We want to bring out a driverless robot that fetches and moves assembly carts, together with the cart. The first customers put together electric drive units for cars and push them round by hand today. A unit weighs 140 kg and stands on six bosses with 17 mm dowels, all inside a 570 mm circle. People need to get at every side of it without walking round, at a table height between 750 and 950 mm. The cart has to stand by itself when the robot leaves. Cart and load come to 300 kg at most. We'll sell through dealers, who will also put their own tops on the bare robot, so it must carry 250 kg without a cart.

It should do 2 m/s alone and 1.2 m/s with a cart, and run 13 hours on a charge if it tows a quarter of the time, runs empty a quarter and stands the rest. Site chargers are 48 V. Floors are indoor, up to 40 °C, with 5% ramps and 10 mm joints. The robot has to stay within 900 x 650 mm, 450 mm high and 170 kg. Joined to a cart, the two get 1.25 x 1.25 m at a station. Navigation brings it within 20 mm of its line sideways. Joining or letting go should take under 5 seconds, and each point that joins them must hold 1.5 kN fore and aft. People walk everywhere, so ISO 3691-4 applies. One person with a hex key must be able to change the battery from one end.

Plan on 1,000 sets a year. It's a mid-priced product: cost matters, but a stopped line costs the customer more. We assemble, weld and machine in house, and have the usual suppliers for castings, forgings, extrusions, mouldings, sheet metal, turned parts, rubber, printing, plating, circuit boards and harnesses.

---

**What the moving mass asks**

Robot and loaded cart come to about 459 kg. A 5% ramp pulls back with 459 x 9.81 x 0.05 = 225 N, and rolling resistance, taken as 2%, adds 90 N. That is 315 N at the floor. On two 200 mm drive wheels it is 15.8 N m each. At 2 m/s they turn at 191 rpm.

A bought 500 W, 48 V gearmotor with a 20:1 planetary gearbox gives 23 N m rated at that speed and 47 N m peak. Torque is therefore settled. Grip is the harder question.

**Under the cart, and not lifting it**

A tug ahead of the cart would add its own 800 mm to a cart of about 1.1 m, and the station allows 1.25 m. So the robot drives underneath.

Lifting the cart would put 300 kg on a robot rated for 250 kg. The cart stays on its own castors, and the robot only pulls, steers and brakes it.

With swivel castors alone the cart would push the robot sideways in bends. It gets four swivels and two rigid castors. The rigid ones stand in line with the drive axle when coupled, so they also roll when the pair turns on the spot.

**Keeping the drive wheels pressed down**

Six wheels on a stiff frame would leave the drive wheels hanging over a dip. Instead, each drive wheel shares a rocking arm with a front castor. The pivot is 120 mm ahead of the axle. With the castor trailing, its contact is 266 mm ahead, so the drive wheel takes 146/266 = 55% of the pivot's load.

A 10 mm dip under the drive wheel asks 2.2 degrees of the arm and 0.7 of the frame. The stops allow 4.

With 250 kg on the deck, at most 375 kg rests on the pivots and rear castors. If it is centred, each pivot takes about 1,370 N. The wheels push up about 76 mm outside the frame's face, so the 25 mm C45 shaft bends by some 105 N m, or 68 MPa.

The arms are ductile iron castings. Five steel plates inside each add weight near the wheel. With these alone I estimate 790 N on the two drive wheels, which at a friction of 0.4 pass 315 N. A 5% ramp would ask 309 N of that, almost no margin.

The plates inboard nearly touch the frame, so four more, 16 mm thick, hang outside each arm, behind the wheel. All eight weigh 8.7 kg with their longer bolts. Their middle lies 147 mm behind the axle and 413 mm behind the front castor's contact, so they press on the drive wheels with 8.7 x 9.81 x 413 / 266 = 133 N. That makes about 920 N, which pass 368 N.

**Finding the cart and holding it**

Neither robot nor cart can move sideways, so something must steer them into line. A 50 mm square keel hangs under the cart, and three pairs of rollers on the robot guide it with 2 mm of play each side. The keel's wedge is 8 mm wide at the tip and the rollers stand 54 mm apart, so it enters from 23 mm off. Two pairs, 160 mm apart, lead and turn robot and cart into line.

The keel fills the middle, so two 25 mm pins rise beside it, 300 mm apart. Their slots in the cart's plate are 27 mm fore and aft and 33 mm across. Pins pull and brake; rollers take the side force. Horns end the run within 3 mm, and the cones forgive 6.5.

At 1.5 kN a pin bends by about 30 N m at its bush, or 20 MPa. Tilting its guide pulls about 1.2 kN on each of the two far M5 screws.

One self-locking actuator lifts both pins through a cross shaft. Its 500 N on a 38 mm crank lifts with about 300 N at the bottom of the stroke. At the top, where the levers stand at 31 degrees, 220 N is left against the 200 N allowed for friction, which is a thin margin. The friction has to be measured before release; if it is higher, the pins need a stronger actuator. The 16 mm stroke takes 3.2 s at 5 mm/s. Sensors confirm both ends of the stroke. If a pin meets the plate, the upper sensor never answers.

**Seeing past the cart's legs**

The robot enters forwards and backs out, so one scanner in front is not enough. Two 275-degree safety scanners hang at opposite corners and look through a slot from 174 to 217 mm above the floor. The cart is built round that slot: its outriggers end at 172, its square legs begin at 250, and only four 26 mm stilts cross the view. Two depth cameras in the nose look for what lies above or below the scan.

A safety controller reads scanners, encoders and stop buttons, and it alone feeds the brakes. At a stop it watches the wheels ramp down before it drops the brakes, because they could skid the tyres.

**One casting to hang everything on**

The frame is A356, sand-cast round one core, with 8 mm walls and 1.5 degrees of draft. I estimate 18 kg. In iron it would weigh about 48 kg and bring the robot to 189 kg, over the limit. The hollow corners and cable ways need a core, which suits sand at 1,000 a year. Deck face, bracket pads and pivot faces are milled, so covers and deck hang from one datum.

Covers are PC-ABS mouldings with 3 mm walls. One side cover serves both sides when turned round, so its mould makes 2,000 a year. Bumpers are moulded TPU. Deck, brackets and coupling plates are laser-cut, which needs no tooling.

**The battery comes out at the back**

The 48 V, 34 Ah battery holds 1,632 Wh and slides in under the deck. Behind the push-latched rear cover, a locked lever draws the plug down. A bar held by two M5 screws then drops 42 mm and frees the battery.

**The cart's table**

The cart is welded from 3 mm steel tube, stiff and cheap to saw. A 990 mm aluminium table turns by hand on a bought ball ring for 300 kg and locks every quarter turn, so the unit comes round to the assembler. Six acetal supports take the dowels.

**Leads, assembly and service**

Motor leads leave the rocking arms and enter the frame through cored openings. Battery leads loop below the plug to follow its travel. Side and front light strips have slack, so a cover can be laid down before it is unplugged. Of eight spring contacts, six carry the cart's stop circuits and two report that a cart is there.

Rear castors go on the frame first, then nose, rocking arms, electronics, battery, corners, covers and deck. The coupling module is built aside, held by four M8 bolts and plugged in at two lids. Dealers use the same four threads for their own tops.

**Check against the brief**

The cart's brakes and a battery with more charge, asked for below, are not yet in the model that follows. Both hold up its release.

- 250 kg on top: to be tested. With the load centred, the shaft (68 MPa, and C45 yields above 300) and the front castors (63 of 200 kg) have margin. How far off centre it may stand has to be worked out; frame and deck need a proof load.
- 300 kg cart and load: to be weighed, about 140 + 140 = 280 kg, with the cart's brakes still to come.
- 2 m/s alone: met, at the gearmotor's rated 191 rpm. 1.2 m/s with a cart: met on the level, stopping in 1.44 m at 0.5 m/s². Missed down a 5% ramp, where grip leaves about 0.3 m/s², so ramps are mapped at 0.3 m/s. To stop there as on the level, the cart's brakes must add 459 x 0.5 + 225 - 368 = 87 N.
- 5% ramp: to be tested. It asks 315 N of 368 N of grip. The plates outside the arms bring 53 N of grip for 6 N of pull.
- 10 mm joints: the rocking suffices, at 2.9 of 4 degrees; climbing is to be tested with a run-up. From rest, a 10 mm step asks 0.65 of a 125 mm castor's load, or 634 N for a cart's pair under 100 kg, and grip gives 368 N. The mass limit leaves no room for the ballast that this would need, so unless the buyer has only gaps, a robot stopped at a step must back off and take a run-up.
- 13 hours: missed. 88 W standing, plus a quarter each of 102 W and 35 W at 1.2 m/s, is 122 W, or about 13.3 h. Empty runs at 2 m/s take 35 x 2 / 1.2 = 58 W, which leaves 12.7 h, and less at the 2% rolling resistance taken above. Towing without a halt gives 8.6 h. The battery nearly fills its bay, so it must get denser cells in the same case. How much more charge it needs, a measured run with the cart's brakes fitted has to give; that costs mass.
- 48 V charging: met, 35 A through contacts for 60 V and 40 A.
- Robot size: met, 800 x 580 x 402 mm. Mass: to be weighed, about 159 kg, which leaves only 11 kg for the denser battery and for errors in these estimates.
- Station space: met, about 1.11 x 1.05 m with castors in any position.
- Table height: met, 844 mm. Access to every side and the six bosses: met, by a full turn of the table and 18 mm seats for the 17 mm dowels.
- Standing alone: met on a level floor, on six castors, but missed on a ramp. They have no brakes, so the cart must not be left on a ramp. It would roll away, so its castors must get spring-applied brakes that hold more than 300 x 9.81 x 0.05 = 147 N. Only a coupled robot, through two more spring contacts, or a hand lever while it is held may open them. Which brake fits these castors, and what current opens it, has to be worked out. Whether the keel still turns a braked cart into line has to be tested.
- 20 mm side error: to be tested. The wedge takes 23 mm, but an unbraked cart could roll ahead of the robot. Under 5 s: met, 3.2 s for the pins' stroke once the robot stands in place.
- 1.5 kN at each pin: to be tested; calculated stresses are low.
- 40 °C: to be tested, above all at the 24 V converters under the deck.
- ISO 3691-4: to be tested. Radio under the cart too, since its steel plate shades the antennas.
- Battery change by one person: met, with a hex key; the battery weighs 14 kg.
- 1,000 a year: the processes chosen suit it, but our milling and welding hours have to be added up. Price: not costed, and due before release.

design.py (build123d, millimetres) builds the pieces and their assembly, and ends with product, the parts list, where each made piece names the folder of its shop programs. Its other words: bodies: what moves as one, the first standing still; joins: how the copies of a body hold; joints: a tree, each at 0 in the pose drawn; stops: copies that meet at the end of a range; loops: pins that close a linkage; couples: gears, screws, belts and cables; rolls: how it runs on the floor; cables: drawn only; order: each copy with the way it comes from, and how far; show: about six seconds of the product at work; along: threaded on before the wire is fixed; bends: pressed aside as the other moves; yearly: how many are made in a year; spec: the ratings, loads, sizes and flows of such a product; drives: what moves each axis; tools: tool points with their payload; unit: two parts of one bought reducer or screw. Part 1 of 5:

FILE: design.py
"""Mobile robot, 800 x 580 x 300, with a pin coupling module, under its assembly cart. The front is toward -y, the robot's left toward +x."""

import math
from functools import cache

from build123d import *


LEFT, RIGHT, BACK, FRONT, UP, DOWN = (1, 0, 0), (-1, 0, 0), (0, 1, 0), (0, -1, 0), (0, 0, 1), (0, 0, -1)
SIDES = (1, -1)
ABOVE = (Align.CENTER, Align.CENTER, Align.MIN)
BELOW = (Align.CENTER, Align.CENTER, Align.MAX)
DRAFT = 1.5
SLOPE = math.tan(math.radians(DRAFT))
EDGE_BREAK = 0.3  # on both faces of the plates that are too large to tumble

# Metric screws; all that have no lock nut go in with medium thread locker, but those that touch PC, PC-ABS or ABS go in dry, with a polyamide locking patch
PITCH = {3: 0.5, 4: 0.7, 5: 0.8, 6: 1, 8: 1.25, 10: 1.5, 12: 1.75}
CLEARANCE = {3: 3.4, 4: 4.5, 5: 5.5, 6: 6.6, 8: 9, 10: 11, 12: 13.5}
CAP_HEAD = {3: 5.5, 4: 7, 5: 8.5, 6: 10, 8: 13, 10: 16, 12: 18}
BUTTON_HEAD = {3: 5.7, 4: 7.6, 5: 9.5, 6: 10.5, 8: 14}
WASHER_T = 1.6  # ISO 7089, M6 and M8
SUNK_HEAD = 2.24  # diameters, ISO 10642
CLINCH_NUT = {3: (4.2, 6.3, 1.5), 4: (5.4, 7.9, 2), 6: (8.7, 11, 4)}  # hole, body, height
LOCK_NUT = {4: (7, 3.2, 5), 5: (8, 4.7, 6.2), 12: (18, 10.8, 14.4)}  # flats, hexagon, height

# The base's skin
HALF_LENGTH, HALF_WIDTH, HEIGHT = 400, 290, 300
CORNER_R = 57
DECK_T = 4
DECK_Z = HEIGHT - DECK_T
HEM_Z, SILL_Z, CEILING_Z, BUMPER_Z = 126, 174, 217, 274  # lower band, scan slot, upper band
BAND_X, BAND_Y = HALF_WIDTH - 2, HALF_LENGTH - 2
WAIST_X, WAIST_Y, WAIST_R = 225, 312, 30  # the walls at the back of the scan slot
SEAM_X, SEAM_Y, SEAM_GAP, RIM_GAP, END_GAP = 205, 340, 0.5, 0.7, 1.5
BUMPER_X, BUMPER_Y = 115, 205  # where a bumper's arms end
COVER_WALL = 3
COVER_FILLET = COVER_WALL / 2  # in the corners between its walls
RIM_SLOPE = math.tan(math.radians(0.75))
SHUT_SLOPE = math.tan(math.radians(3))  # where a cover's core shuts on its cavity; the seams in the scan slot follow it
LAMP_X, LAMP_Y, LAMP_Z = 155, 268, 235
LENS_W, LENS_H = 42, 19
LENS_WALL = 1.5
LENS_FILLET = LENS_WALL / 2  # at its foot and inside its crown
PANEL_X = 215
SCANNER_X, SCANNER_Y, HOOD_D = 210, 314, 86
COVER_SCREW_X, COVER_SCREW_Y, COVER_SCREW_Z = 108, 118, 200
COVER_SCREW_HOLE = 7.5  # takes up the scatter of bracket and moulding, so that the seam can be set
LATCH_X, LATCH_Z, LATCH_D = 98, 195, 20
BUFFER_X, BUFFER_Y, BUFFER_Z, BUFFER_H = 46, 372, 46, 3
NOSE_FOOT, NOSE_Y, NOSE_LEAN = 42, 392, 14  # the front nose leans back from its lower edge
NOSE_RIM = 358  # its cheeks end clear of the castors, also when a bogie rocks
CAMERA_X, CAMERA_RISE, CAMERA_ROLL, FACET_EDGE = 64, 82, 12, 14
CAMERA_TOE = 27  # the cameras look across each other, so their fields of 58 degrees add up to 112
LIP_Z, LIP_TOP, LIP_Y = 56, 89, 364
BUMPER_WALL, BUMPER_LEDGE = 6, 5
CORNER_PLATE_T = 8
FRAME_TOP = DECK_Z - CORNER_PLATE_T
DECK_BOLT_X, DECK_BOLT_Y = 152, 245
LID_X, LID_Y, LID_W, LID_L, LID_T = 165, -140, 70, 100, 2
PROXIMITY_AT = [(165, 381), (271, 274)]
BUMPER_SCREW_AT = (256, 366)
STRIP_X, STRIP_Y, SIDE_STRIP_L, STRIP_HOLE = 256, 338, 430, 9  # the hole passes a strip's plug
SIDE_LEAD_Y, FRONT_LEAD_X, FRONT_LEAD_Z = 207, 142, 208  # the strips' leads pass the covers where no edge slides over them

# Frame
FLOOR_Z, FRAME_WALL = 28, 8
SHELF_Z, SHELF_T = 221, 8  # the casting is parted under its shelves
BAY_X, BAY_FRONT, BAY_BACK = 113, -257, 298
SIDE_SHELF_X, SIDE_SHELF_Y, FRONT_SHELF_Y = 266, 195, -374
BRACKET_SEAT = SHELF_Z - 2  # pads under the shelves, milled from the deck's face, so that covers and deck hang from one datum
SIDE_PAD, FRONT_PAD = (205, COVER_SCREW_Y, 28, 36), (72, -292, 76, 18)  # middle and size
ARCH_R = 60
CABLE_WAY_X, CABLE_WAY_Y, CABLE_WAY_Z = 156, (-184, -124), (176, 268)
POCKET_TOP = 259
HORN_Y, HORN_Z, HORN_HOLE_AT = 350, 153, (117, 340)
TUB = [(76, FLOOR_Z), (77.5, 87, 12), (102, 120), (131, 149)]  # the wall beside the castors, 6 clear of their sweep
POST_SCREW_AT = [(130, 216), (130, 256), (174, 216), (200, 203)]
PILLAR_AT, PILLAR_L = [(140, 360), (250, 250), (248, 350)], 35  # inside the bumper's ledge
BRACKET_T, PLATE_T = 2, 3

# Wheels and castors
WHEEL_D, WHEEL_W, TRACK = 200, 36, 400
CASTOR_X, CASTOR_Y, CASTOR_D, CASTOR_W, TRAIL = 188, 308, 125, 32, 42
CASTOR_H, CASTOR_HEAD_H, CASTOR_PLATE_T = 138, 6, 10
CASTOR_PLATE_SCREW_AT = [(134, 222), (156, 236), (135, 268)]
PIVOT_Y, PIVOT_Z, PIVOT_D, PIVOT_FACE = -120, 80, 25, 118.3
ARM_STOP, WEIGHT_STOP, STOP_LUG = (174, -206, 168.5), (158, 181, 213.6), 20  # lugs that end a bogie's rocking

# Battery
BATTERY_L, BATTERY_W, BATTERY_H, BATTERY_Z = 545, 200, 75, 216
BAIL_Y, BAIL_Z, BAIL_X, BAIL_R, BAIL_CRANK, BAIL_SWING = 314, 110, 53, 62, 25, 35
BAIL_T, BAIL_PLAY = 5, 0.6
PLUG_Y, PLUG_Z, PLUG_LUG = 320, (140, 210), 26
LOCK_X, LOCK_Z, LOCK_TRAVEL = -28, 112, 4
BAR_Z, BAR_LEG_X, BAR_LEG_W, BAR_SCREW_Z, BAR_TONGUE_X, BAR_DROP = 224, 74, 22, 193, (34, 56), 42
CHARGING_SOCKET_X, CHARGING_SOCKET_Y, CHARGING_SOCKET_SIZE, CHARGING_POLE_X = 154, 320, (37, 48, 16), 8

# Electronics
BOARD_X, BOARD_Y, BOARD_W, BOARD_L, BOARD_R, BOARD_T, BOARD_LIFT = 192, 107, 110, 150, 3, 1.6, 8
RAIL_X, RAIL_Y, RAIL_SHORT, RAIL_LONG, CONTACTOR_PITCH = 218, -32, 100, 170, 47
SAFETY_Y, SAFETY_MODULES, SAFETY_MODULE = 128, 6, (96.5, 22.5, 120.6)  # the safety controller stands on the bay's floor, under the battery
SAFETY_TIERS = ((43, 84), (33, 104))  # its rows of terminals, from the rail's middle and above the floor
BRAKING_Y, BRAKING_SIZE, BRAKING_SHOULDER = -184, (62, 45, 84), 48  # a braking contactor lies on its side under the deck
RESISTOR_Y, RESISTOR_SIZE = 285, (120, 40, 20)
CONTROLLER_X, CONTROLLER_Y, COMPUTER_Y, SWITCH_Y = 215, -34, -337, -176
CONTROLLER_SOCKETS = {"left motor": -36, "right motor": -12, "supply": 12, "signals": 36}
LAMP_W, LAMP_H, LAMP_R, LAMP_SCREW_X, LAMP_DEPTH, LENS_BASE = 64, 25, 9, 27, 15, 2.4
LAMP_STRIP_X, LAMP_PLUG_SLOT = 9.5, (32, 12)  # a socket for a light strip stands beside the lamp's own
WALL_HOLE_X, WALL_HOLE_Z, POCKET_HOLE_X, POCKET_HOLE_Z, SPEAKER_LEAD_Y = 40, 176, 140, 245, -292
EDGE_SOCKET_X, EDGE_SOCKETS = 238, {"side lamp": 47, "end lamp": 35, "sensors": 23}  # to both sides of a board's middle
POWER_SOCKETS = {"battery plus": (-148, 56), "pilot": (-148, 76), "battery minus": (-148, 96), "drive minus": (-165, 50), "drive plus": (-183, 50), "charger plus": (-200, 42),
                 "charger minus": (-200, 58), "safety": (-229, 90), "computer": (-222, 132), "switch": (-208, 132), "carrier": (-184, 132), "precharge": (-146, 152),
                 "precharge relay": (-163, 145), "resistor": (-156, 175), "computer bus": (-226, 141), "charging cable": (-228, 164)}
CARRIER_SOCKETS = {"supply": (150, 58), "right encoder": (150, 81), "left encoder": (150, 101), "safety signals": (150, 124), "safety power": (150, 151), "controller": (176, 50),
                   "actuator": (222, 134), "pin sensors": (168, 170), "keypad": (222, 170), "release": (204, 170)}
COMPUTER_SOCKET_X, COMPUTER_SOCKETS_Y, COMPUTER_SOCKET_Z, PLUG_ROOM = 92, (21, 6, -9), 36, 45  # on both its ends, with straight room before them
SWITCH_SOCKETS = {"service port": 40, "front scanner": 24, "computer": 8, "safety": -8, "rear scanner": -24, "supply": -40}

# Bogies and drives
ARM_X, ARM_T, GEARBOX_X = 168, 11, 166
HUB_X, HUB_D, BUSH_D = (120, 180), 44, 28
WEB_END, PAD_END, PAD_SEAT, PAD_X, SEAT_CUT = 166, -328, -283, 213, 16
GEARBOX_D, PILOT_D, GEARBOX_PCD, RATIO = 84, 54, 72, 20
AXLE_D, AXLE_SHOULDER, AXLE_END = 20, 14, 46  # from the gearbox's face
FLANGE_D, FLANGE_T, SPIGOT_D, WHEEL_PCD, WEB_T, RING_T, TREAD = 76, 10, 40, 58, 10, 6, 8
RIB_W, RIB_H = 8, 2  # keys the tyre to the rim
WEIGHT_T, WEIGHTS, TAPPED_WEIGHT_T, WEIGHT_BOLT_AT = 8, 4, 10, [(126, 124), (146, 84)]
OUTER_WEIGHT_T, OUTER_WEIGHTS = 16, 4  # outside each arm, behind the wheel
GATE_CUT = 2
STOP_FACE_L = 26
SPACER_T, ROCK = 3, 4
PIVOT_R = (PIVOT_D - 0.06) / 2  # slides in the frame and runs in the bushes
GROOVE_D, GROOVE_W = 23.9, 1.3  # DIN 471

# Coupling module
MODULE_W, MODULE_L, MODULE_T, MODULE_LID_T = 530, 750, 10, 3
MODULE_Z = HEIGHT + MODULE_T + MODULE_LID_T
PIN_X, PIN_Y, PIN_D, PIN_L, PIN_TOP, PIN_STROKE = 150, 20, 25, 69, 400, 30
CROSS_PIN_D, CROSS_PIN_L, CROSS_PIN_Z, CROSS_PIN_SLOT = 8, 75, 20, 8.4  # its height is above the pin's foot
GUIDE_D, GUIDE_H, GUIDE_PCD, GUIDE_BORE = 54, 55, 40, 25.1
GUIDE_BUSH, ROLLER_BUSH = (PIN_D, 28, 11.5, 35), (10, 12, 9, 18)  # bore, seat, length and flange
SHAFT_Y, SHAFT_Z, SHAFT_D, SHAFT_L, TRENCH_W = 82, 314, 12, 404, 22.4  # sunk in a trench, 10 under the keel
FORK_X, LEVER_T = 29, 6  # a lever on each side of a pin
BLOCK_T, BLOCK_L, BLOCK_H = 15, 54, 14
SENSOR_BLOCK_X, SENSOR_BLOCK, SENSOR_L, SENSOR_GAP = 102, (12, 40, 48), 30, 0.8
ACTUATOR_X, ACTUATOR_L, CRANK_R = 160, 130, 38
BOW_X, BOW_Y, BOW_L, BOW_H, BOW_T = 128, -290, 150, 61, 20
DOCK_PLAY, HORN_H = 3, 26  # the horns of the rear rests end the docking
KEEL_W, KEEL_PLAY, KEEL_GUIDE_D, ROLLER_SHOULDER = 50, 2, 32, 30
KEEL_GUIDE_Y = {"front": -330, "middle": -170, "rear": 330}  # two pairs hold the keel before the robot's nose is between the cart's rigid castors
PIN_HOOD_H, PIN_HOOD_FRONT, PIN_HOOD_FOOT, PIN_HOOD_HOLE = 57, -12, 12, 36  # the hoods keep fingers from the linkage, and lie 2 under the bows
LEFT_HOOD, RIGHT_HOOD = (60, 213, 209), (-209, -109, 113)  # inside: both sides and the back
TRENCH_COVER_T, TRENCH_COVER_H, TRENCH_COVER_W, TRENCH_COVER_FOOT = 1, 10, 27, 14
ANTENNA_X, ANTENNA_Y = 236, -225
CONTACT_X, CONTACT_Y, CONTACT_W, CONTACT_POLES, CONTACT_TRAVEL, PAD_T = -70, 130, 60, 8, 24, 18
ROBOT_STATION_AT = (-195, 325)

# Cart, about its own centre
CART_Y = PIN_Y
LEG_X, LEG_Y, TUBE, TUBE_LOW, TUBE_WALL, TUBE_R = 407, 217, 50, 40, 3, 4
LEG_FOOT, LEG_TOP, LEG_PLATE_T = 250, 802, 12
SOCKET_Z, SOCKET_T, SOCKET_W, SOCKET_WINGS = 380, 8, 580, 740
SOCKET_FRONT, SOCKET_BACK = -275, LEG_Y + TUBE / 2  # a cart the wrong way round meets the horns 33 early, and the pins find no holes
SOCKET_SLOT = (PIN_D + 2 * KEEL_PLAY + 4, PIN_D + 2)  # across the cart, so that the pins rise wherever the keel stands between its rollers
RAIL_Z = SOCKET_Z + SOCKET_T
LEG_L, CROSS_RAIL_L, SIDE_RAIL_L = LEG_TOP - LEG_FOOT - 2 * LEG_PLATE_T, 2 * LEG_X - TUBE, 2 * LEG_Y - TUBE
POST_L, KEEL_FRONT, KEEL_L, KEEL_CAP_T = LEG_TOP - TUBE_LOW - RAIL_Z - TUBE, -375, 710, 3
WEDGE_L, WEDGE_TIP, WEDGE_T = 80, 8, 12  # on the keel's rear end; it finds the rollers from 23 aside
VENT_D, VENT_Z = 5, 270
POST_HOLE_Z = 115  # from the middle of the rear post
OUTRIGGER_Z, OUTRIGGER_T, OUTRIGGER_W = 157, 15, 64
STILT_D, STILT_WALL, STILT_L = 26, 6, LEG_FOOT - OUTRIGGER_Z - OUTRIGGER_T
CART_CASTOR_Y, RIGID_CASTOR_X = 440, 345
RIGID_PLATE, RIGID_HOLES = (85, 100, 3), (60, 80)  # ISO 22883 top plate
REST_X, REST_Y, REST_W, REST_L, REST_H = 247, -259, 30, 56, 35
LANYARD_X, LANYARD_Z, TAB_L = 302, 420, 11
STATION_T = 8
TABLE_D, TABLE_T, GUARD_T, GUARD_W = 990, 15, 10, 55
SLEW_D, SLEW_BORE, SLEW_H = 600, 530, 12  # the ball ring under the table
BASE_Z = LEG_TOP + TABLE_T
TABLE_Z = BASE_Z + SLEW_H + TABLE_T
HANDLE_R, HANDLE_ANGLE, INDEX_R, INDEX_ANGLE = 460, -37, 410, 15
INDEX_BLOCK, STOP_BLOCK = (40, 56, 35), (30, 95, 35)
SUPPORT_AT = [(-106, -262), (-17, -257), (78, -238), (219, -146), (-10, 159), (-245, 30)]  # the last, under the motor
SUPPORT_D, SUPPORT_H, SUPPORT_SEAM_Z, SUPPORT_SEAM = 60, 70, 26, 1
NUMBER_PLATE_T, RIVET_HOLE = 2, 4.1
RIVET_D = 4  # body diameter
RIVET_GRIP = NUMBER_PLATE_T + TUBE_WALL
RIVET_HEAD = 8.4  # head diameter
RIVET_RIM = 0.59  # thickness of the head's rim, over the sheet
RIVET_CROWN = 1.7  # height of the head over the sheet
RIVET_SINK = 0.0  # depth of the 120 degree countersink, 0 for a dome head
RIVET_BULB = 5.8  # diameter of the set blind end
RIVET_MANDREL = 2.45  # mandrel diameter


# ---------------------------------------------------------------- features that many pieces share


def at(x, y, z, way=UP):
    """A place whose z axis points that way: the seat of a screw's head, or the foot of a part."""
    return Location(Plane((x, y, z), z_dir=way))


def level(z):
    return Plane.XY.offset(z)


def across(y):
    """Sketch plane (x, z) at y; it faces the front."""
    return Plane.XZ.offset(-y)


def along(x):
    """Sketch plane (y, z) at x; it faces the left."""
    return Plane.YZ.offset(x)


def outline(corners, plane=Plane.XY):
    """A polygon of (u, v) or (u, v, radius) corners."""
    if sum(a[0] * b[1] - a[1] * b[0] for a, b in zip(corners, [*corners[1:], corners[0]])) < 0:
        corners = corners[::-1]
    with BuildSketch(plane) as sketch:
        Polygon(*[c[:2] for c in corners], align=None)
        for u, v, radius in (c for c in corners if len(c) == 3):
            fillet(sketch.vertices().sort_by_distance((u, v, 0))[0], radius)
    return sketch.sketch


def both_sides(half):
    """The corners of an outline that is symmetric about u = 0."""
    return [*half, *[(-c[0], *c[1:]) for c in half[::-1]]]


def all_round(quarter):
    """The corners of an outline that is symmetric about both axes; the quarter runs from the v axis to the u axis."""
    return both_sides([*quarter, *[(c[0], -c[1], *c[2:]) for c in quarter[::-1]]])


def slab(x, y, z, radius=0, axis=Axis.Z, mode=Mode.ADD):
    """A block between the limits x, y and z, its edges along the axis rounded."""
    block = Solid.make_box(*(abs(b - a) for a, b in (x, y, z)), Plane((min(x), min(y), min(z))))
    add(block.fillet(radius, block.edges().filter_by(axis)) if radius else block, mode=mode)


def rod(places, d, length, mode=Mode.ADD):
    with Locations(*places):
        Cylinder(d / 2, length, align=ABOVE, mode=mode)


def turned(profile, mode=Mode.ADD):
    """A profile of (radius, z) corners, revolved about z."""
    revolve(outline(profile, Plane.XZ), Axis.Z, mode=mode)


def bore(places, d, depth, start=0):
    with Locations(*[place * Pos(0, 0, -start) for place in places]):
        Cylinder(d / 2, depth, align=BELOW, mode=Mode.SUBTRACT)


def clear(places, thread, depth, start=0):
    bore(places, CLEARANCE[thread], depth, start)


def countersink(places, thread, depth):
    clear(places, thread, depth)
    with Locations(*[place * Pos(0, 0, 1) for place in places]):
        Cone(thread / 2, SUNK_HEAD * thread / 2 + 1, (SUNK_HEAD - 1) * thread / 2 + 1, align=BELOW, mode=Mode.SUBTRACT)


def tap(places, thread, depth, start=0, blind=False):
    """Tapped holes that begin start below the screws' seats; a blind one is drilled three pitches deeper."""
    bore(places, thread, depth, start)
    if blind:
        core, end = thread - PITCH[thread], depth + 3 * PITCH[thread]
        bore(places, core, end, start)
        with Locations(*[place * Pos(0, 0, -start - end) for place in places]):
            Cone(0, core / 2, 0.3 * core, align=BELOW, mode=Mode.SUBTRACT)


def clinch_holes(places, thread, sheet, start=0):
    bore(places, CLINCH_NUT[thread][0], sheet, start)


def far_side(places, grip):
    """The seats of the nuts on screws that pass through so much."""
    return [place * at(0, 0, -grip, DOWN) for place in places]


def fold(middle, onward, toward, width, sheet, angle=90, leaf=0, corner=0):
    """A bend, one thickness in radius, on the edge whose middle lies on the sheet's inner face; leaf is the flat that follows it."""
    middle, onward, toward = Vector(middle), Vector(onward), Vector(toward)
    hinge = Axis(middle + toward * sheet, onward.cross(toward))
    edge = Plane(middle - toward * sheet / 2, x_dir=hinge.direction, z_dir=onward)
    revolve(Face.make_rect(width, sheet, edge), hinge, angle)
    if leaf:
        tip = (corner,) if corner else ()
        flat = outline(both_sides([(width / 2, 0), (width / 2, leaf, *tip)]), Plane(middle, x_dir=hinge.direction, z_dir=toward))
        extrude(flat.rotate(hinge, angle), -sheet)


def facets(form, inset, walls=(), rims=()):
    """What is left of a form behind planes (point, outward normal). Walls move in by inset; rims stay, so a shell is open there."""
    form = form or Solid.make_box(900, 900, 400, Plane((-450, -450, 0)))
    for planes, shift in ((walls, inset), (rims, 0)):
        for point, normal in planes:
            form = form.split(Plane(point, z_dir=normal).offset(-shift), Keep.BOTTOM)
    return form


def through(a, b, c, outward):
    """The plane through three points."""
    normal = (Vector(b) - Vector(a)).cross(Vector(c) - Vector(a))
    return a, tuple(normal * math.copysign(1, normal.dot(Vector(outward))))


def paired(plane, axis=0):
    """A plane and its mirror image in x (0) or y (1)."""
    return [plane, tuple(tuple(-v if k == axis else v for k, v in enumerate(vector)) for vector in plane)]


def mirrored(part):
    with BuildPart() as other:
        add(mirror(part, Plane.YZ, mode=Mode.PRIVATE))
    return other.part


def make_ring(outside, inside, height):
    with BuildPart() as ring:
        Cylinder(outside / 2, height, align=ABOVE)
        Hole(inside / 2)
    return ring.part


# ---------------------------------------------------------------- fasteners


@cache
def make_screw(standard, d, length):
    r, tip = d / 2, 0.1 * d
    shank = [(0, -length), (r - tip, -length), (r, tip - length)]
    with BuildPart() as screw:
        if standard == "ISO4762":
            head, top = CAP_HEAD[d] / 2, d
            turned([*shank, (r, 0), (head, 0), (head, top - tip), (head - tip, top), (0, top)])
        elif standard == "ISO7380":
            head, top = BUTTON_HEAD[d] / 2, 0.55 * d
            turned([*shank, (r, 0), (head, 0), (head, 0.15 * top), (0.9 * head, 0.4 * top), (0.45 * head, top), (0, top)])
        elif standard == "ISO10642":
            head, top = SUNK_HEAD * r, 0
            turned([*shank, (r, r - head), (head, 0), (0, 0)])
        else:
            turned([*shank, (r, 0), (0, 0)])
            with BuildSketch():
                RegularPolygon(0.75 * d, 6, major_radius=False)
            extrude(amount=0.625 * d)
        if standard != "ISO4017":
            with BuildSketch(level(top)):
                RegularPolygon((0.4 if standard == "ISO4762" else 0.31) * d, 6, major_radius=False)
            extrude(amount=-0.4 * d, mode=Mode.SUBTRACT)
    return screw.part


def make_nut(thread, flats, height):
    with BuildPart() as nut:
        with BuildSketch():
            RegularPolygon(flats / 2, 6, major_radius=False)
            Circle(thread / 2, mode=Mode.SUBTRACT)
        extrude(amount=height)
    return nut.part


def make_lock_nut(thread):
    flats, hexagon, height = LOCK_NUT[thread]
    with BuildPart() as nut:
        add(make_nut(thread, flats, hexagon))
        turned([(thread / 2, hexagon), (0.47 * flats, hexagon), (0.4 * flats, height), (thread / 2, height)])
    return nut.part


def make_clinch_nut(thread):
    hole, body, height = CLINCH_NUT[thread]
    with BuildPart() as nut:
        turned([(thread / 2, -0.9), (hole / 2, -0.9), (hole / 2, 0), (body / 2, 0), (body / 2, height), (thread / 2, height)])
    return nut.part


def make_stud(thread, length):
    with BuildPart() as stud:
        Cylinder(thread / 2, length, align=ABOVE)
        chamfer(stud.edges().sort_by(Axis.Z)[-1], 0.5)
    return stud.part


def make_rivet_body():
    bore, back = RIVET_MANDREL / 2, -RIVET_GRIP
    with BuildPart() as body:
        with BuildSketch(Plane.XZ):
            with BuildLine():
                Polyline((RIVET_HEAD / 2, RIVET_RIM), (RIVET_HEAD / 2, 0), (RIVET_D / 2, -RIVET_SINK), (RIVET_D / 2, back))
                Spline((RIVET_D / 2, back), (RIVET_BULB / 2, back - 0.4 * RIVET_D), (0.54 * RIVET_D, back - RIVET_D), tangents=((1, 0), (-0.2, -1)))  # swollen by the mandrel
                Polyline((0.54 * RIVET_D, back - RIVET_D), (bore, back - RIVET_D), (bore, RIVET_CROWN))
                ThreePointArc((bore, RIVET_CROWN), (0.32 * RIVET_HEAD, RIVET_RIM + 0.72 * (RIVET_CROWN - RIVET_RIM)), (RIVET_HEAD / 2, RIVET_RIM))
            make_face()
        revolve(axis=Axis.Z)
    return body.part


def make_rivet_mandrel():
    top, tail = 0.3 * RIVET_CROWN, -RIVET_GRIP - RIVET_D
    with BuildPart() as mandrel:
        with Locations((0, 0, (top + tail) / 2)):
            Cylinder(RIVET_MANDREL / 2, top - tail)  # broken off inside the head
        with Locations((0, 0, tail - 0.2 * RIVET_D)):
            Cylinder(0.46 * RIVET_D, 0.4 * RIVET_D)
        fillet(mandrel.edges().group_by(Axis.Z)[0], 0.25 * RIVET_D)
    return mandrel.part


def make_pillar(thread, flats, length, stud):
    with BuildPart() as pillar:
        with BuildSketch():
            RegularPolygon(flats / 2, 6, major_radius=False)
        extrude(amount=length)
        Cylinder(thread / 2, stud, align=BELOW)
        tap([Pos(0, 0, length)], thread, 2 * thread)
    return pillar.part


def make_shoulder_screw(d, shoulder, thread, length, head=(12, 2.5), key=3):
    r, top = head[0] / 2, shoulder + head[1]
    with BuildPart() as screw:
        turned([(0, -length), (thread / 2, -length), (thread / 2, 0), (d / 2 - 0.02, 0), (d / 2 - 0.02, shoulder), (r, shoulder), (r, top, 1), (0, top)])
        with BuildSketch(level(top)):
            RegularPolygon(key / 2, 6, major_radius=False)
        extrude(amount=-0.7 * key, mode=Mode.SUBTRACT)
    return screw.part


def make_slot_nut():
    """For a slot of 6; the rib keeps it from turning."""
    with BuildPart() as nut:
        slab((-6, 11), (-5.3, 5.3), (0, 5), 1, Axis.X)
        slab((-6, 11), (-2.95, 2.95), (-0.9, 0))
        Hole(2.5)
    return nut.part


def make_flanged_bush(shaft, seat, length, flange):
    wall, r = (seat - shaft) / 2, seat / 2 + 0.03  # tight in its H7 seat
    with BuildPart() as bush:
        turned([(shaft / 2, wall - length), (r - 0.25, wall - length), (r, wall - length + 0.6), (r, 0), (flange / 2, 0), (flange / 2, wall), (shaft / 2, wall, 0.9 * wall)])
    return bush.part


# ---------------------------------------------------------------- skin

HALF_TURN = Rot(0, 0, 180)
TWICE = [Location(), HALF_TURN]
NOSE = Plane((0, NOSE_Y, NOSE_FOOT), x_dir=RIGHT, z_dir=Vector(BACK).rotate(Axis.X, NOSE_LEAN))
CAMERA_WINDOWS = [Location(NOSE) * Pos(s * CAMERA_X, CAMERA_RISE, -FACET_EDGE * math.tan(math.radians(CAMERA_TOE))) * Rot(0, 0, 90 - s * CAMERA_ROLL) * Rot(-s * CAMERA_TOE, 0, 0) for s in SIDES]
FRONT_COVER_SCREWS = [at(s * COVER_SCREW_X, -WAIST_Y, COVER_SCREW_Z, FRONT) for s in SIDES]
SIDE_COVER_SCREWS = [at(WAIST_X, s * COVER_SCREW_Y, COVER_SCREW_Z, LEFT) for s in SIDES]
LATCHES = [at(s * LATCH_X, WAIST_Y, LATCH_Z, BACK) for s in SIDES]
LIDS = [Pos(s * LID_X, LID_Y, HEIGHT) for s in SIDES]
LID_SCREWS = [Pos(a * (LID_W / 2 - 6), b * (LID_L / 2 - 6), LID_T) for a in SIDES for b in SIDES]
LID_SOCKETS = [Pos(-11.5, 22, LID_T), Pos(11.5, -4, LID_T)]  # IEC 61076-2-101 M12, of 8 and of 12 poles
ANTENNA_SOCKET = Pos(0, -29, LID_T)  # SMA


def deck_bolts(z):
    return [Pos(a * DECK_BOLT_X, b * DECK_BOLT_Y, z) for a in SIDES for b in SIDES]


def on_nose(x, z):
    return x, NOSE_Y - (z - NOSE_FOOT) * math.tan(math.radians(NOSE_LEAN)), z


def window(place, width, height, radius, depth=8):
    """The steel that forms an opening in a cover's wall: it widens toward the outside."""
    with BuildPart() as steel:
        with BuildSketch(Plane(place).offset(-depth)):
            if width == height:
                Circle(width / 2)
            else:
                RectangleRounded(width, height, radius)
        extrude(amount=2 * depth, taper=-DRAFT)
    return steel.part


def band(half_width, half_length, inset):
    """The plan of an end cover's band, as a tall prism."""
    x, y, lean = half_width - inset, half_length - inset, SHUT_SLOPE if inset else RIM_SLOPE
    plan = both_sides([(x + 50 * lean, SEAM_Y - 50), (x - (y - SEAM_Y) * lean, y, CORNER_R - 2 - inset)])
    return Solid.extrude(outline(plan).face(), (0, 0, HEIGHT))


def end_form(inset, front):
    """The outside of an end cover (inset 0) or the room in it (inset one wall). It is drawn toward +y."""
    ceiling, sill = ((0, BAND_Y, CEILING_Z), (0, SLOPE, -1)), ((0, HALF_LENGTH, SILL_Z), (0, SLOPE, 1))
    back, lean = ((0, SEAM_Y - 50, 0), FRONT), SHUT_SLOPE if inset else RIM_SLOPE
    wings = facets(band(BAND_X, BAND_Y, inset), inset, [ceiling], [((0, BAND_Y, BUMPER_Z - SEAM_GAP - (BAND_Y - SEAM_Y) * RIM_SLOPE), (0, lean, 1))])
    brow = facets(None, inset, [ceiling, ((0, BAND_Y, 0), BACK)],
                  [back, ((0, BAND_Y, DECK_Z - RIM_GAP), (0, lean, 1)), *paired(((BUMPER_X - 1, BAND_Y, 0), (1, SHUT_SLOPE, 0)))])
    panel = facets(None, -inset, [((0, BAND_Y, CEILING_Z + 5), (0, -5, -1)), *paired(((110, BAND_Y, 0), (1, -1, 0)))])
    scoops = [facets(None, -inset, [((0, BAND_Y, 256), (0, -3, -2)), ((s * 124, BAND_Y, 0), (-s, -0.1, 0)), ((s * 208, BAND_Y, 0), (s, -0.1, 0))]) for s in SIDES]
    upper = wings.fuse(brow).cut(panel, *scoops)
    tall = [back, ((0, 0, 240), UP), ((0, 0, 150), DOWN)]
    waist = facets(None, inset, [((0, WAIST_Y, 0), BACK)], [*tall, *paired(((SEAM_X + 10, 0, 0), LEFT))])
    lower = facets(band(HALF_WIDTH, HALF_LENGTH - (0 if front else 4), inset), inset, [sill], [((0, HALF_LENGTH, HEM_Z), (0, lean, -1))])
    if front:
        face = (tuple(NOSE.origin), tuple(NOSE.z_dir))
        notch = facets(None, -inset, [(face[0], tuple(-NOSE.z_dir)), *paired(((BUMPER_X, HALF_LENGTH, 0), (5, -2, 0)))])
        cheek = through(on_nose(65, NOSE_FOOT), on_nose(92, HEM_Z), (80, 352, NOSE_FOOT), LEFT)
        nose = facets(None, inset, [face, (face[0], (0, SLOPE, -1)), *paired(cheek)], [back, ((0, 0, 150), UP)])
        gusset = through((BUMPER_X, HALF_LENGTH, HEM_Z), on_nose(81, 92), (BUMPER_X + 2, 350, HEM_Z), DOWN)
        gussets = facets(None, inset, [((0, HALF_LENGTH, 0), BACK)], [back, ((0, 0, 140), UP), ((0, 0, 80), DOWN)])
        gussets = facets(gussets, inset * 2 / 3, paired(gusset))  # thinner, so that the crotch with the notch's wall doesn't sink
        flank = through(on_nose(41, LIP_TOP), on_nose(58, SILL_Z), (52, 325, SILL_Z), LEFT)
        floor = [through(on_nose(0, LIP_Z), (0, LIP_Y, LIP_TOP), (9, LIP_Y, LIP_TOP), FRONT), through((0, LIP_Y, LIP_TOP), (9, LIP_Y, LIP_TOP), (0, WAIST_Y, 196), FRONT)]
        hollows = [facets(None, -inset, [*floor, *sides]) for sides in (paired(flank), [(place.position, -Plane(place).z_dir) for place in CAMERA_WINDOWS])]
        if not inset:
            hollows[0] = hollows[0].fillet(COVER_FILLET, [hollows[0].edges().sort_by_distance((s * 45, 345, HEM_Z))[0] for s in SIDES])
        lower = lower.fuse(gussets).cut(notch).fuse(nose).cut(hollows[0], hollows[1] & facets(None, -inset, paired(((BUMPER_X - 17, 0, 0), LEFT))))
    else:
        cheek = through((62, HALF_LENGTH, 34), (80, HALF_LENGTH, SILL_Z), (87, 375, 34), LEFT)
        nose = facets(None, inset, [((0, HALF_LENGTH, 0), BACK), sill, ((0, HALF_LENGTH, 34), (0, SLOPE, -1)), *paired(cheek)], [back])
        bulge = facets(None, inset, [((0, 346, 0), BACK), *paired(((52, 346, 0), (5, 4, 0)))], tall)  # over the battery connector
        lower = lower.fuse(nose, bulge)
    return upper.fuse(waist, lower)


def scanner_room(way):
    """Room for the scanner at (-x, +y), open toward the core's way out: "end" or "side" cover."""
    x, y, r = -SCANNER_X, SCANNER_Y, HOOD_D / 2 + 2
    if way == "end":
        pull, hood = Vector(BACK), [(x + r + 5, y - 60), (x + r - 1, y + r, r - 1), (x - r + 1, y + r, r - 1), (x - r - 5, y - 60)]
        body = [(x + 83, y - 60), (x + 82, y - 3), (x + 6, y + 73, 12), (x - 71, y - 4), (x - 72, y - 60)]
    else:
        pull, hood = Vector(RIGHT), [(x + 60, y - r - 5), (x - r, y - r + 1, r - 1), (x - r, y + r - 1, r - 1), (x + 60, y + r + 5)]
        body = [(x + 60, y - 83), (x + 3, y - 82), (x - 73, y - 6, 12), (x + 4, y + 71), (x + 60, y + 72)]
    return [facets(Solid.extrude(outline(plan).face(), (0, 0, HEIGHT)), 0, rims=[((x, y, low), pull * SHUT_SLOPE + DOWN), ((x, y, high), pull * SHUT_SLOPE + UP)])
            for plan, low, high in ((hood, 160, 215), (body, 209, 226))]


def inside_corners(outside, room):
    """The edges of each form at which the walls between the two turn inward by over 40 degrees."""
    for form, hollow in ((outside, True), (room, False)):
        normals = {}
        for face in form.faces():
            for edge in face.edges():
                normals.setdefault(edge, []).append(face.normal_at(edge @ 0.5))
        in_wall = {edge: edge @ 0.5 + (a + b) * (-1 if hollow else 1) for edge, (a, b) in normals.items() if a.get_angle(b) > 40 and form.is_inside(edge @ 0.5 + (a - b) / 20) == hollow}
        yield [edge for edge, spot in in_wall.items() if outside.is_inside(spot) and not room.is_inside(spot)]


def filleted(*forms):
    return [form.fillet(COVER_FILLET, edges) for form, edges in zip(forms, inside_corners(*forms))]


@cache
def end_cover_forms(front):
    """Outside, room, what is open to the core behind the rim, and the openings in the wall."""
    behind = [facets(None, 0, rims=[((0, WAIST_Y - COVER_WALL, 0), BACK)]),
              facets(None, 0, rims=[((0, NOSE_RIM if front else BUFFER_Y + BUFFER_H, 0), BACK), ((0, HALF_LENGTH, HEM_Z), (0, -SHUT_SLOPE, 1))]),
              *[facets(None, 0, rims=[((s * HALF_WIDTH, SEAM_Y, 0), (s * SHUT_SLOPE, 1, 0)), ((s * SEAM_X, SEAM_Y + 5, 0), (-s, SHUT_SLOPE, 0))]) for s in SIDES],
              *scanner_room("end")]
    openings = [window(Location(Plane((s * LAMP_X, BAND_Y, LAMP_Z), LEFT, BACK)), LENS_W + 1, LENS_H + 1, 6) for s in SIDES]
    outside, room = filleted(end_form(0, front), end_form(COVER_WALL, front))
    if front:
        behind[1] = behind[1].cut(facets(None, 0, rims=[((0, SEAM_Y, 0), FRONT), ((0, 0, LIP_TOP), DOWN), *paired(((60, 0, 0), LEFT))]))  # the wall between the cameras lies deeper than the rim
        openings += [window(HALF_TURN * place, COVER_SCREW_HOLE, COVER_SCREW_HOLE, 0) for place in FRONT_COVER_SCREWS]
        openings += [window(at(FRONT_LEAD_X, WAIST_Y, FRONT_LEAD_Z, BACK), STRIP_HOLE, STRIP_HOLE, 0)]
        openings += [window(Location(Plane(place.position, LEFT, BACK)) * Rot(0, 0, 90 - s * CAMERA_ROLL), 82, 15, 7, 18) for s, place in zip(SIDES, CAMERA_WINDOWS)]
    else:
        openings += [window(place, LATCH_D + 1.2, LATCH_D + 1.2, 0) for place in LATCHES]
        openings += [window(Location(Plane((PANEL_X, BAND_Y, LAMP_Z), LEFT, BACK)), 39, 17, 5)]
        for s in SIDES:  # ribs in the nose bear on the buffers
            room = room.cut(Solid.extrude_taper(Face.make_rect(2.4, 18, Plane((s * BUFFER_X, HALF_LENGTH - 1, BUFFER_Z - 2), LEFT, FRONT)), (0, -30, 0), 0.75))
        room = room.fillet(COVER_FILLET / 2, [*inside_corners(outside, room)][1])
    return outside, room, behind, openings


def side_form(inset):
    """The outside of a side cover or the room in it. It is drawn toward +x."""
    back, face = ((SEAM_X - 15, 0, 0), RIGHT), ((BAND_X, 0, 0), LEFT)
    ceiling, lean = ((BAND_X, 0, CEILING_Z), (SLOPE, 0, -1)), SHUT_SLOPE if inset else RIM_SLOPE
    ends = paired(((HALF_WIDTH, SEAM_Y - END_GAP, 0), (SHUT_SLOPE, 1, 0)), 1)
    wings = facets(None, inset, [face, ceiling], [back, *ends, ((BAND_X, 0, BUMPER_Z - RIM_GAP), (lean, 0, 1))])
    brow = facets(None, inset, [face, ceiling], [back, ((BAND_X, 0, DECK_Z - RIM_GAP), (lean, 0, 1)), *paired(((BAND_X, BUMPER_Y - 1, 0), (SHUT_SLOPE, 1, 0)), 1)])
    panel = facets(None, -inset, [((BAND_X - 0.5, 0, DECK_Z), (-6, 0, 1)), *paired(((BAND_X, 222, 0), (-1, 1, 0)), 1)])
    scoops = [facets(None, -inset, [((BAND_X, 0, 256), (-3, 0, -2)), ((BAND_X, s * 232, 0), (-0.1, -s, 0)), ((BAND_X, s * 316, 0), (-0.1, s, 0))]) for s in SIDES]
    upper = wings.fuse(brow).cut(panel, *scoops)
    swell = [(SEAM_X - 15, WAIST_Y - inset + 19 * SLOPE), (SEAM_X + 4 - inset, WAIST_Y - inset), (WAIST_X - inset, 135, WAIST_R)]  # over the drive wheel
    waist = Solid.extrude(outline([*swell, *[(c[0], -c[1], *c[2:]) for c in swell[::-1]]], level(150)).face(), (0, 0, 90))
    flank = ((HALF_WIDTH, 0, 0), LEFT)
    lower = facets(None, inset, [flank, ((HALF_WIDTH, 0, SILL_Z), (SLOPE, 0, 1))], [back, *ends, ((HALF_WIDTH, 0, HEM_Z - 1), (lean, 0, -1))])
    heel = through((HALF_WIDTH, 205, HEM_Z), (266, 178, 32), (245, 192, 32), BACK)
    skirt = facets(None, inset, [flank, ((HALF_WIDTH, 0, 120), (4, 0, -1)), *paired(heel, 1)], [back, ((0, 0, 150), UP), ((266, 0, 32), (SHUT_SLOPE, 0, -1))])
    shoulder = facets(None, -inset, [((HALF_WIDTH, 0, 130), (-3, 0, -1)), *paired(((HALF_WIDTH, 230, 0), (-1, 1, 0)), 1)])
    return upper.fuse(waist, lower.fuse(skirt).cut(shoulder))


@cache
def side_cover_forms():
    behind = [facets(None, 0, rims=[((SEAM_X + SEAM_GAP, 0, 0), LEFT)]),
              facets(None, 0, rims=[((245, 0, 0), LEFT), ((HALF_WIDTH, 0, HEM_Z - 1), (-SHUT_SLOPE, 0, 1))]),
              *[HALF_TURN * room for room in scanner_room("side")]]
    openings = [window(Location(Plane((BAND_X, s * LAMP_Y, LAMP_Z), BACK, LEFT)), LENS_W + 1, LENS_H + 1, 6) for s in SIDES]
    return *filleted(side_form(0), side_form(COVER_WALL)), behind, openings + [window(place, COVER_SCREW_HOLE, COVER_SCREW_HOLE, 0) for place in SIDE_COVER_SCREWS]


def light_slots(length=56):
    """Slanted slots in the rear scan slot: vents in its sill, and above them those through which the status light shines."""
    with BuildPart() as pins:
        for x in range(-75, 76, 30):
            lean = math.copysign(5, x)
            extrude(outline([(x - 7 - lean, 352), (x + 7 - lean, 352), (x + 7 + lean, 376), (x - 7 + lean, 376)], level(SILL_Z - 5)), length, taper=-DRAFT)
    return pins.part


def shell_of(outside, room, behind, openings, lead_holes=()):
    with BuildPart() as cover:
        add(outside)
        for hollow in (room, *behind, *openings):
            add(hollow, mode=Mode.SUBTRACT)
        for x, y in lead_holes:  # behind a light strip
            bore([Pos(x, y, CEILING_Z + 4)], STRIP_HOLE, 8)
    return cover.part


def make_front_cover():
    return shell_of(*end_cover_forms(True))


def make_rear_cover():
    outside, room, behind, openings = end_cover_forms(False)
    return shell_of(outside, room, behind, [*openings, light_slots()])


def make_side_cover():
    return shell_of(*side_cover_forms(), [(STRIP_X, s * SIDE_LEAD_Y) for s in SIDES])


def catch_lead_in():
    return extrude(outline([(4, 0), (11, 0), (10, 1.2)], across(0)), 16, both=True, mode=Mode.PRIVATE)


def make_corner_catch():
    """Its ladder tongue locates the end cover's lower corner."""
    # Moulded apart and bonded inside the side cover's end
    with BuildPart() as catch:
        extrude(outline([(-22, -15), (10, -15, 3), (10, 15, 3), (-22, 15)]), 3, taper=3)
        with BuildSketch(level(3)):
            with Locations((-6, 13), (-6, -13)):
                Rectangle(26, 2)
        extrude(amount=5, taper=2)
        with BuildSketch(level(3)):
            with Locations(*[(3, y) for y in (-7, 0, 7)]):
                Rectangle(6, 4)
        extrude(amount=-3, taper=3, mode=Mode.SUBTRACT)
        add(catch_lead_in(), mode=Mode.SUBTRACT)
    return catch.part


def corner_plan(inset, z, past=0):
    x, y = HALF_WIDTH - inset, HALF_LENGTH - inset
    return outline([(BUMPER_X - past, BUMPER_Y - past), (x, BUMPER_Y - past), (x, y, CORNER_R - inset), (BUMPER_X - past, y)], level(z))


LEDGE_Z = FRAME_TOP - BUMPER_LEDGE


def make_bumper():
    """For the corner at (+x, +y): a rounded rim on a ledge that is screwed under the corner plate."""
    with BuildPart() as bumper:
        extrude(corner_plan(0, LEDGE_Z), DECK_Z - LEDGE_Z, taper=DRAFT)
        fillet([e for e in bumper.edges().group_by(Axis.Z)[-1] if e.center().X > BUMPER_X + 5 and e.center().Y > BUMPER_Y + 5], 4.5)
        extrude(corner_plan(0, LEDGE_Z), BUMPER_Z - LEDGE_Z, taper=DRAFT)
        extrude(corner_plan(BUMPER_WALL - 0.2, DECK_Z, 9), -CORNER_PLATE_T, taper=DRAFT, mode=Mode.SUBTRACT)
        extrude(corner_plan(BUMPER_WALL - 0.2, BUMPER_Z, 9), LEDGE_Z - BUMPER_Z, taper=DRAFT, mode=Mode.SUBTRACT)
        extrude(corner_plan(32, FRAME_TOP, 9), -BUMPER_LEDGE, taper=DRAFT, mode=Mode.SUBTRACT)
        clear([Pos(x, y, FRAME_TOP) for x, y in (*PROXIMITY_AT, BUMPER_SCREW_AT)], 4, BUMPER_LEDGE)
    return bumper.part


def make_scanner_bumper():
    return mirrored(make_bumper())


def make_deck():
    x, y = HALF_WIDTH - BUMPER_WALL, HALF_LENGTH - BUMPER_WALL
    with BuildPart() as deck:
        extrude(outline(all_round([(98, 384), (112, y), (x, y, CORNER_R - BUMPER_WALL), (x, BUMPER_Y + 2), (BAND_X, BUMPER_Y - 3)]), level(DECK_Z)), DECK_T)
        with BuildSketch(level(DECK_Z)):
            with Locations(*[(s * LID_X, LID_Y) for s in SIDES]):
                RectangleRounded(LID_W - 22, LID_L - 22, 8)
        extrude(amount=DECK_T, mode=Mode.SUBTRACT)
        clear(deck_bolts(HEIGHT), 8, DECK_T)
        tap([lid * screw for lid in LIDS for screw in LID_SCREWS], 3, DECK_T, LID_T)
    return deck.part


def make_compartment_lid():
    with BuildPart() as lid:
        with BuildSketch():
            RectangleRounded(LID_W, LID_L, 6)
        extrude(amount=LID_T)
        bore(LID_SOCKETS, 16.2, LID_T)
        bore([ANTENNA_SOCKET], 6.6, LID_T)
        clear(LID_SCREWS, 3, LID_T)
    return lid.part


def make_lid_socket():
    with BuildPart() as socket:
        turned([(0, -15), (8, -15), (8, 0), (10, 0), (10, 4), (6, 4), (6, -5), (4.2, -5), (4.2, 3.5), (0, 3.5)])
    return socket.part


LID_PLUG_Z, LID_PLUG_ARM = 21.5, 29


def make_lid_plug():
    """About its socket's seat; the cable leaves toward +y."""
    with BuildPart() as plug:
        turned([(0, 4.5), (4.35, 4.5), (4.35, -4.5), (6, -4.5), (6, 4), (10, 4), (10, 9.5), (9.5, 9.5), (9.5, LID_PLUG_Z + 9.5, 3), (0, LID_PLUG_Z + 9.5)])
        rod([at(0, 0, LID_PLUG_Z, BACK)], 17, LID_PLUG_ARM)
    return plug.part


def make_antenna_socket():
    with BuildPart() as socket:
        with BuildSketch(level(-LID_T)):
            RegularPolygon(4, 6, major_radius=False)
        extrude(amount=-2)
        turned([(0, -11), (2.2, -11), (2.2, -LID_T), (6.35 / 2, -LID_T), (6.35 / 2, 9), (0, 9)])
    return socket.part


def make_grommet(panel):
    with BuildPart() as grommet:
        turned([(7.5, 2), (12.5, 2, 0.8), (12.5, 0), (10, 0), (10, -panel), (12.5, -panel), (12.5, -panel - 2, 0.8), (7.5, -panel - 2)])
    return grommet.part


# ---------------------------------------------------------------- frame

AXLE_Z = WHEEL_D / 2
SHELF_TOP, TUB_TOP, CASTOR_SEAT = SHELF_Z + SHELF_T, FLOOR_Z + FRAME_WALL, CASTOR_H + CASTOR_PLATE_T
TRAY_Z = BATTERY_Z - BRACKET_T
QUARTERS = [(1, 1), (-1, -1), (-1, 1), (1, -1)]  # the last two carry the scanners


def at_corners(points, z, way=UP):
    return [at(a * x, b * y, z, way) for a, b in QUARTERS for x, y in points]


CASTOR_PLATE_SCREWS = [at(s * x, y, CASTOR_H, DOWN) for s in SIDES for x, y in CASTOR_PLATE_SCREW_AT]

TRAY_SCREWS = [Pos(s * x, y, BATTERY_Z) for s in SIDES for x, y in ((60, 0), (90, -225), (90, 255))]
COVER_BRACKETS = [turn * Pos(WAIST_X - COVER_WALL, s * COVER_SCREW_Y, BRACKET_SEAT) for turn in TWICE for s in SIDES]
COVER_BRACKET_SCREWS = [at(-20, s * 9, -PLATE_T, DOWN) for s in SIDES]
COVER_BRACKET_HOLE = at(0, 0, COVER_SCREW_Z - BRACKET_SEAT, LEFT)
FRONT_BRACKET_SCREWS = [at(s * x, FRONT_PAD[1], BRACKET_SEAT - PLATE_T, DOWN) for s in SIDES for x in (45, 100)]
BRACKET_PADS = [*[(a * SIDE_PAD[0], b * SIDE_PAD[1], *SIDE_PAD[2:]) for a, b in QUARTERS], *[(s * FRONT_PAD[0], *FRONT_PAD[1:]) for s in SIDES]]
CARRIER_SCREWS = [at(s * 121, BAY_BACK + PLATE_T, z, BACK) for s in SIDES for z in (166, 204)]
BUFFER_BRACKET_SCREWS = [Pos(s * 54, 326, TUB_TOP + BRACKET_T) for s in SIDES]
BOARDS = [Pos(s * BOARD_X, BOARD_Y, SHELF_TOP + BOARD_LIFT) for s in SIDES]
BOARD_HOLES = [*[(a * (BOARD_W / 2 - 6), b * (BOARD_L / 2 - 6)) for a in SIDES for b in SIDES], (30, -40)]  # the fifth steadies the battery studs
BOARD_PILLARS = [board * Pos(x, y, -BOARD_LIFT) for board in BOARDS for x, y in BOARD_HOLES]
RAILS = [Pos(-RAIL_X, RAIL_Y, SHELF_TOP), Pos(0, SAFETY_Y, TUB_TOP) * Rot(0, 0, -90)]
RAIL_SCREWS = [rail * Pos(0, s * (length / 2 - 10), 1) for rail, length in zip(RAILS, (RAIL_SHORT, RAIL_LONG)) for s in SIDES]
CONTACTOR_BRACKETS = [Pos(s * RAIL_X, BRAKING_Y, SHELF_TOP) for s in SIDES]  # K4, K3
CONTACTOR_BRACKET_SCREWS = [Pos(s * 37, 22, PLATE_T) for s in SIDES]
CONTACTOR_SEAT = Location(Plane((0, 0, 2 * PLATE_T + BRAKING_SIZE[1] / 2), LEFT, BACK))
CONTACTOR_FEET = [Pos(s * 36, 0, 4) for s in SIDES]
RESISTOR = Pos(0, RESISTOR_Y, TUB_TOP)
RESISTOR_FEET = [Pos(a * 32, b * 15, 4) for a in SIDES for b in SIDES]
CONTROLLER, COMPUTER, SWITCH = Pos(CONTROLLER_X, CONTROLLER_Y, SHELF_TOP), Pos(0, COMPUTER_Y, SHELF_TOP), Pos(0, SWITCH_Y, TUB_TOP)
CONTROLLER_FEET = [Pos(a * 35, b * 56, 4) for a in SIDES for b in SIDES]
COMPUTER_FEET = [Pos(a * 98, b * 22, 4) for a in SIDES for b in SIDES]
SWITCH_FEET = [Pos(s * 56, 0, 4) for s in SIDES]
UNIT_SCREWS = [unit * foot for unit, feet in ((CONTROLLER, CONTROLLER_FEET), (COMPUTER, COMPUTER_FEET), (SWITCH, SWITCH_FEET), (RESISTOR, RESISTOR_FEET)) for foot in feet]
FRAME_THREADS = [(at_corners(POST_SCREW_AT, FRAME_TOP), 6, 14, 0, True), (deck_bolts(FRAME_TOP), 8, 21, 0, True), (CASTOR_PLATE_SCREWS, 8, 18, CASTOR_PLATE_T, True),
                 (TRAY_SCREWS, 5, 12, BRACKET_T, True), (CARRIER_SCREWS, 5, 11, PLATE_T, True), ([Pos(s * HORN_HOLE_AT[0], HORN_HOLE_AT[1], HORN_Z) for s in SIDES], 5, 7, 0, True),
                 ([*FRONT_BRACKET_SCREWS, *[bracket * screw for bracket in COVER_BRACKETS for screw in COVER_BRACKET_SCREWS]], 5, SHELF_TOP - BRACKET_SEAT, PLATE_T),
                 ([bracket * screw for bracket in CONTACTOR_BRACKETS for screw in CONTACTOR_BRACKET_SCREWS], 4, SHELF_T, PLATE_T),
                 (BUFFER_BRACKET_SCREWS, 4, FRAME_WALL, BRACKET_T), (RAIL_SCREWS, 4, SHELF_T, 1), (UNIT_SCREWS, 4, SHELF_T, 4), (BOARD_PILLARS, 3, SHELF_T)]
DRAIN_HOLES = [Pos(a * 50, b * 225, TUB_TOP) for a, b in QUARTERS]
FRAME_LEAD_HOLES = [([Pos(0, SPEAKER_LEAD_Y, SHELF_TOP)], 9, SHELF_T),  # speaker
                    ([at(WALL_HOLE_X, BAY_FRONT - 12, WALL_HOLE_Z, FRONT)], 20, 16),  # computer and front scanner
                    ([at(s * POCKET_HOLE_X, 270, POCKET_HOLE_Z, BACK) for s in SIDES], 25, 80)]  # from the side shelves through the rear corners to the safety controller


def drafted(corners, to):
    """A boss that tapers from the casting's parting to the height given."""
    return extrude(outline(corners, level(SHELF_Z)), to - SHELF_Z, taper=DRAFT, mode=Mode.PRIVATE)


def handed(corners, s):
    return [(s * c[0], *c[1:]) for c in corners]


def arch(radius):
    foot = radius + 4
    with BuildSketch(along(0)) as section:
        with Locations((0, AXLE_Z)):
            Circle(radius)
        Polygon((-foot, 0), (foot, 0), (radius - 0.05, AXLE_Z + 2), (0.05 - radius, AXLE_Z + 2), align=None)
    return section.sketch


def frame_outside(stock=0):
    """The casting before its bay is cored; stock lies on the faces that are milled."""
    wall = BAY_X + FRAME_WALL + 2
    plan = both_sides([(wall, BAY_FRONT - 13, 14), (wall, BAY_BACK + 8)])
    with BuildPart() as frame:
        extrude(outline(both_sides([*TUB, (133, SHELF_Z)]), across(0)), HORN_Y, both=True)
        add(drafted(all_round([(140, SIDE_SHELF_Y + 6)]), FLOOR_Z))
        add(drafted(plan, FLOOR_Z), mode=Mode.INTERSECT)
        add(drafted(plan, FRAME_TOP + stock))
        add(drafted(all_round([(SIDE_SHELF_X, SIDE_SHELF_Y, 14)]), SHELF_TOP))
        add(drafted(both_sides([(118, FRONT_SHELF_Y, 12), (118, BAY_FRONT)]), SHELF_TOP))
        for a, b in QUARTERS:  # the four thickened corners
            add(drafted([(a * c[0], b * c[1], *c[2:]) for c in ((BAY_X, 190), (216, 190, 6), (216, 211, 6), (157, 270, 6), (BAY_X - 20, 270))], FRAME_TOP + stock))
        for s in SIDES:
            add(drafted(handed([(BAY_X, 208), (170, 208, 6), (170, 255, 6), (132, 293), (132, BAY_BACK + 8), (BAY_X, BAY_BACK + 8)], s), CASTOR_SEAT + 2))
            extrude(outline(handed([(126.5, 212), (166, 212), (166, 254), (130, 290), (126.5, 290)], s), level(CASTOR_SEAT + 2)), -2 - stock, taper=3)
            for (x, y, z), allowance in ((ARM_STOP, stock), (WEIGHT_STOP, 0)):
                add(drafted([(s * x + u, y + v, r) for u, v, r in all_round([(STOP_LUG / 2, STOP_LUG / 2, 4)])], z - allowance))
        for x, y, width, length in BRACKET_PADS:
            add(drafted([(x + u, y + v, r) for u, v, r in all_round([(width / 2, length / 2, 4)])], BRACKET_SEAT - stock))
        extrude(arch(ARCH_R), 140, both=True, mode=Mode.SUBTRACT)
    return frame.part
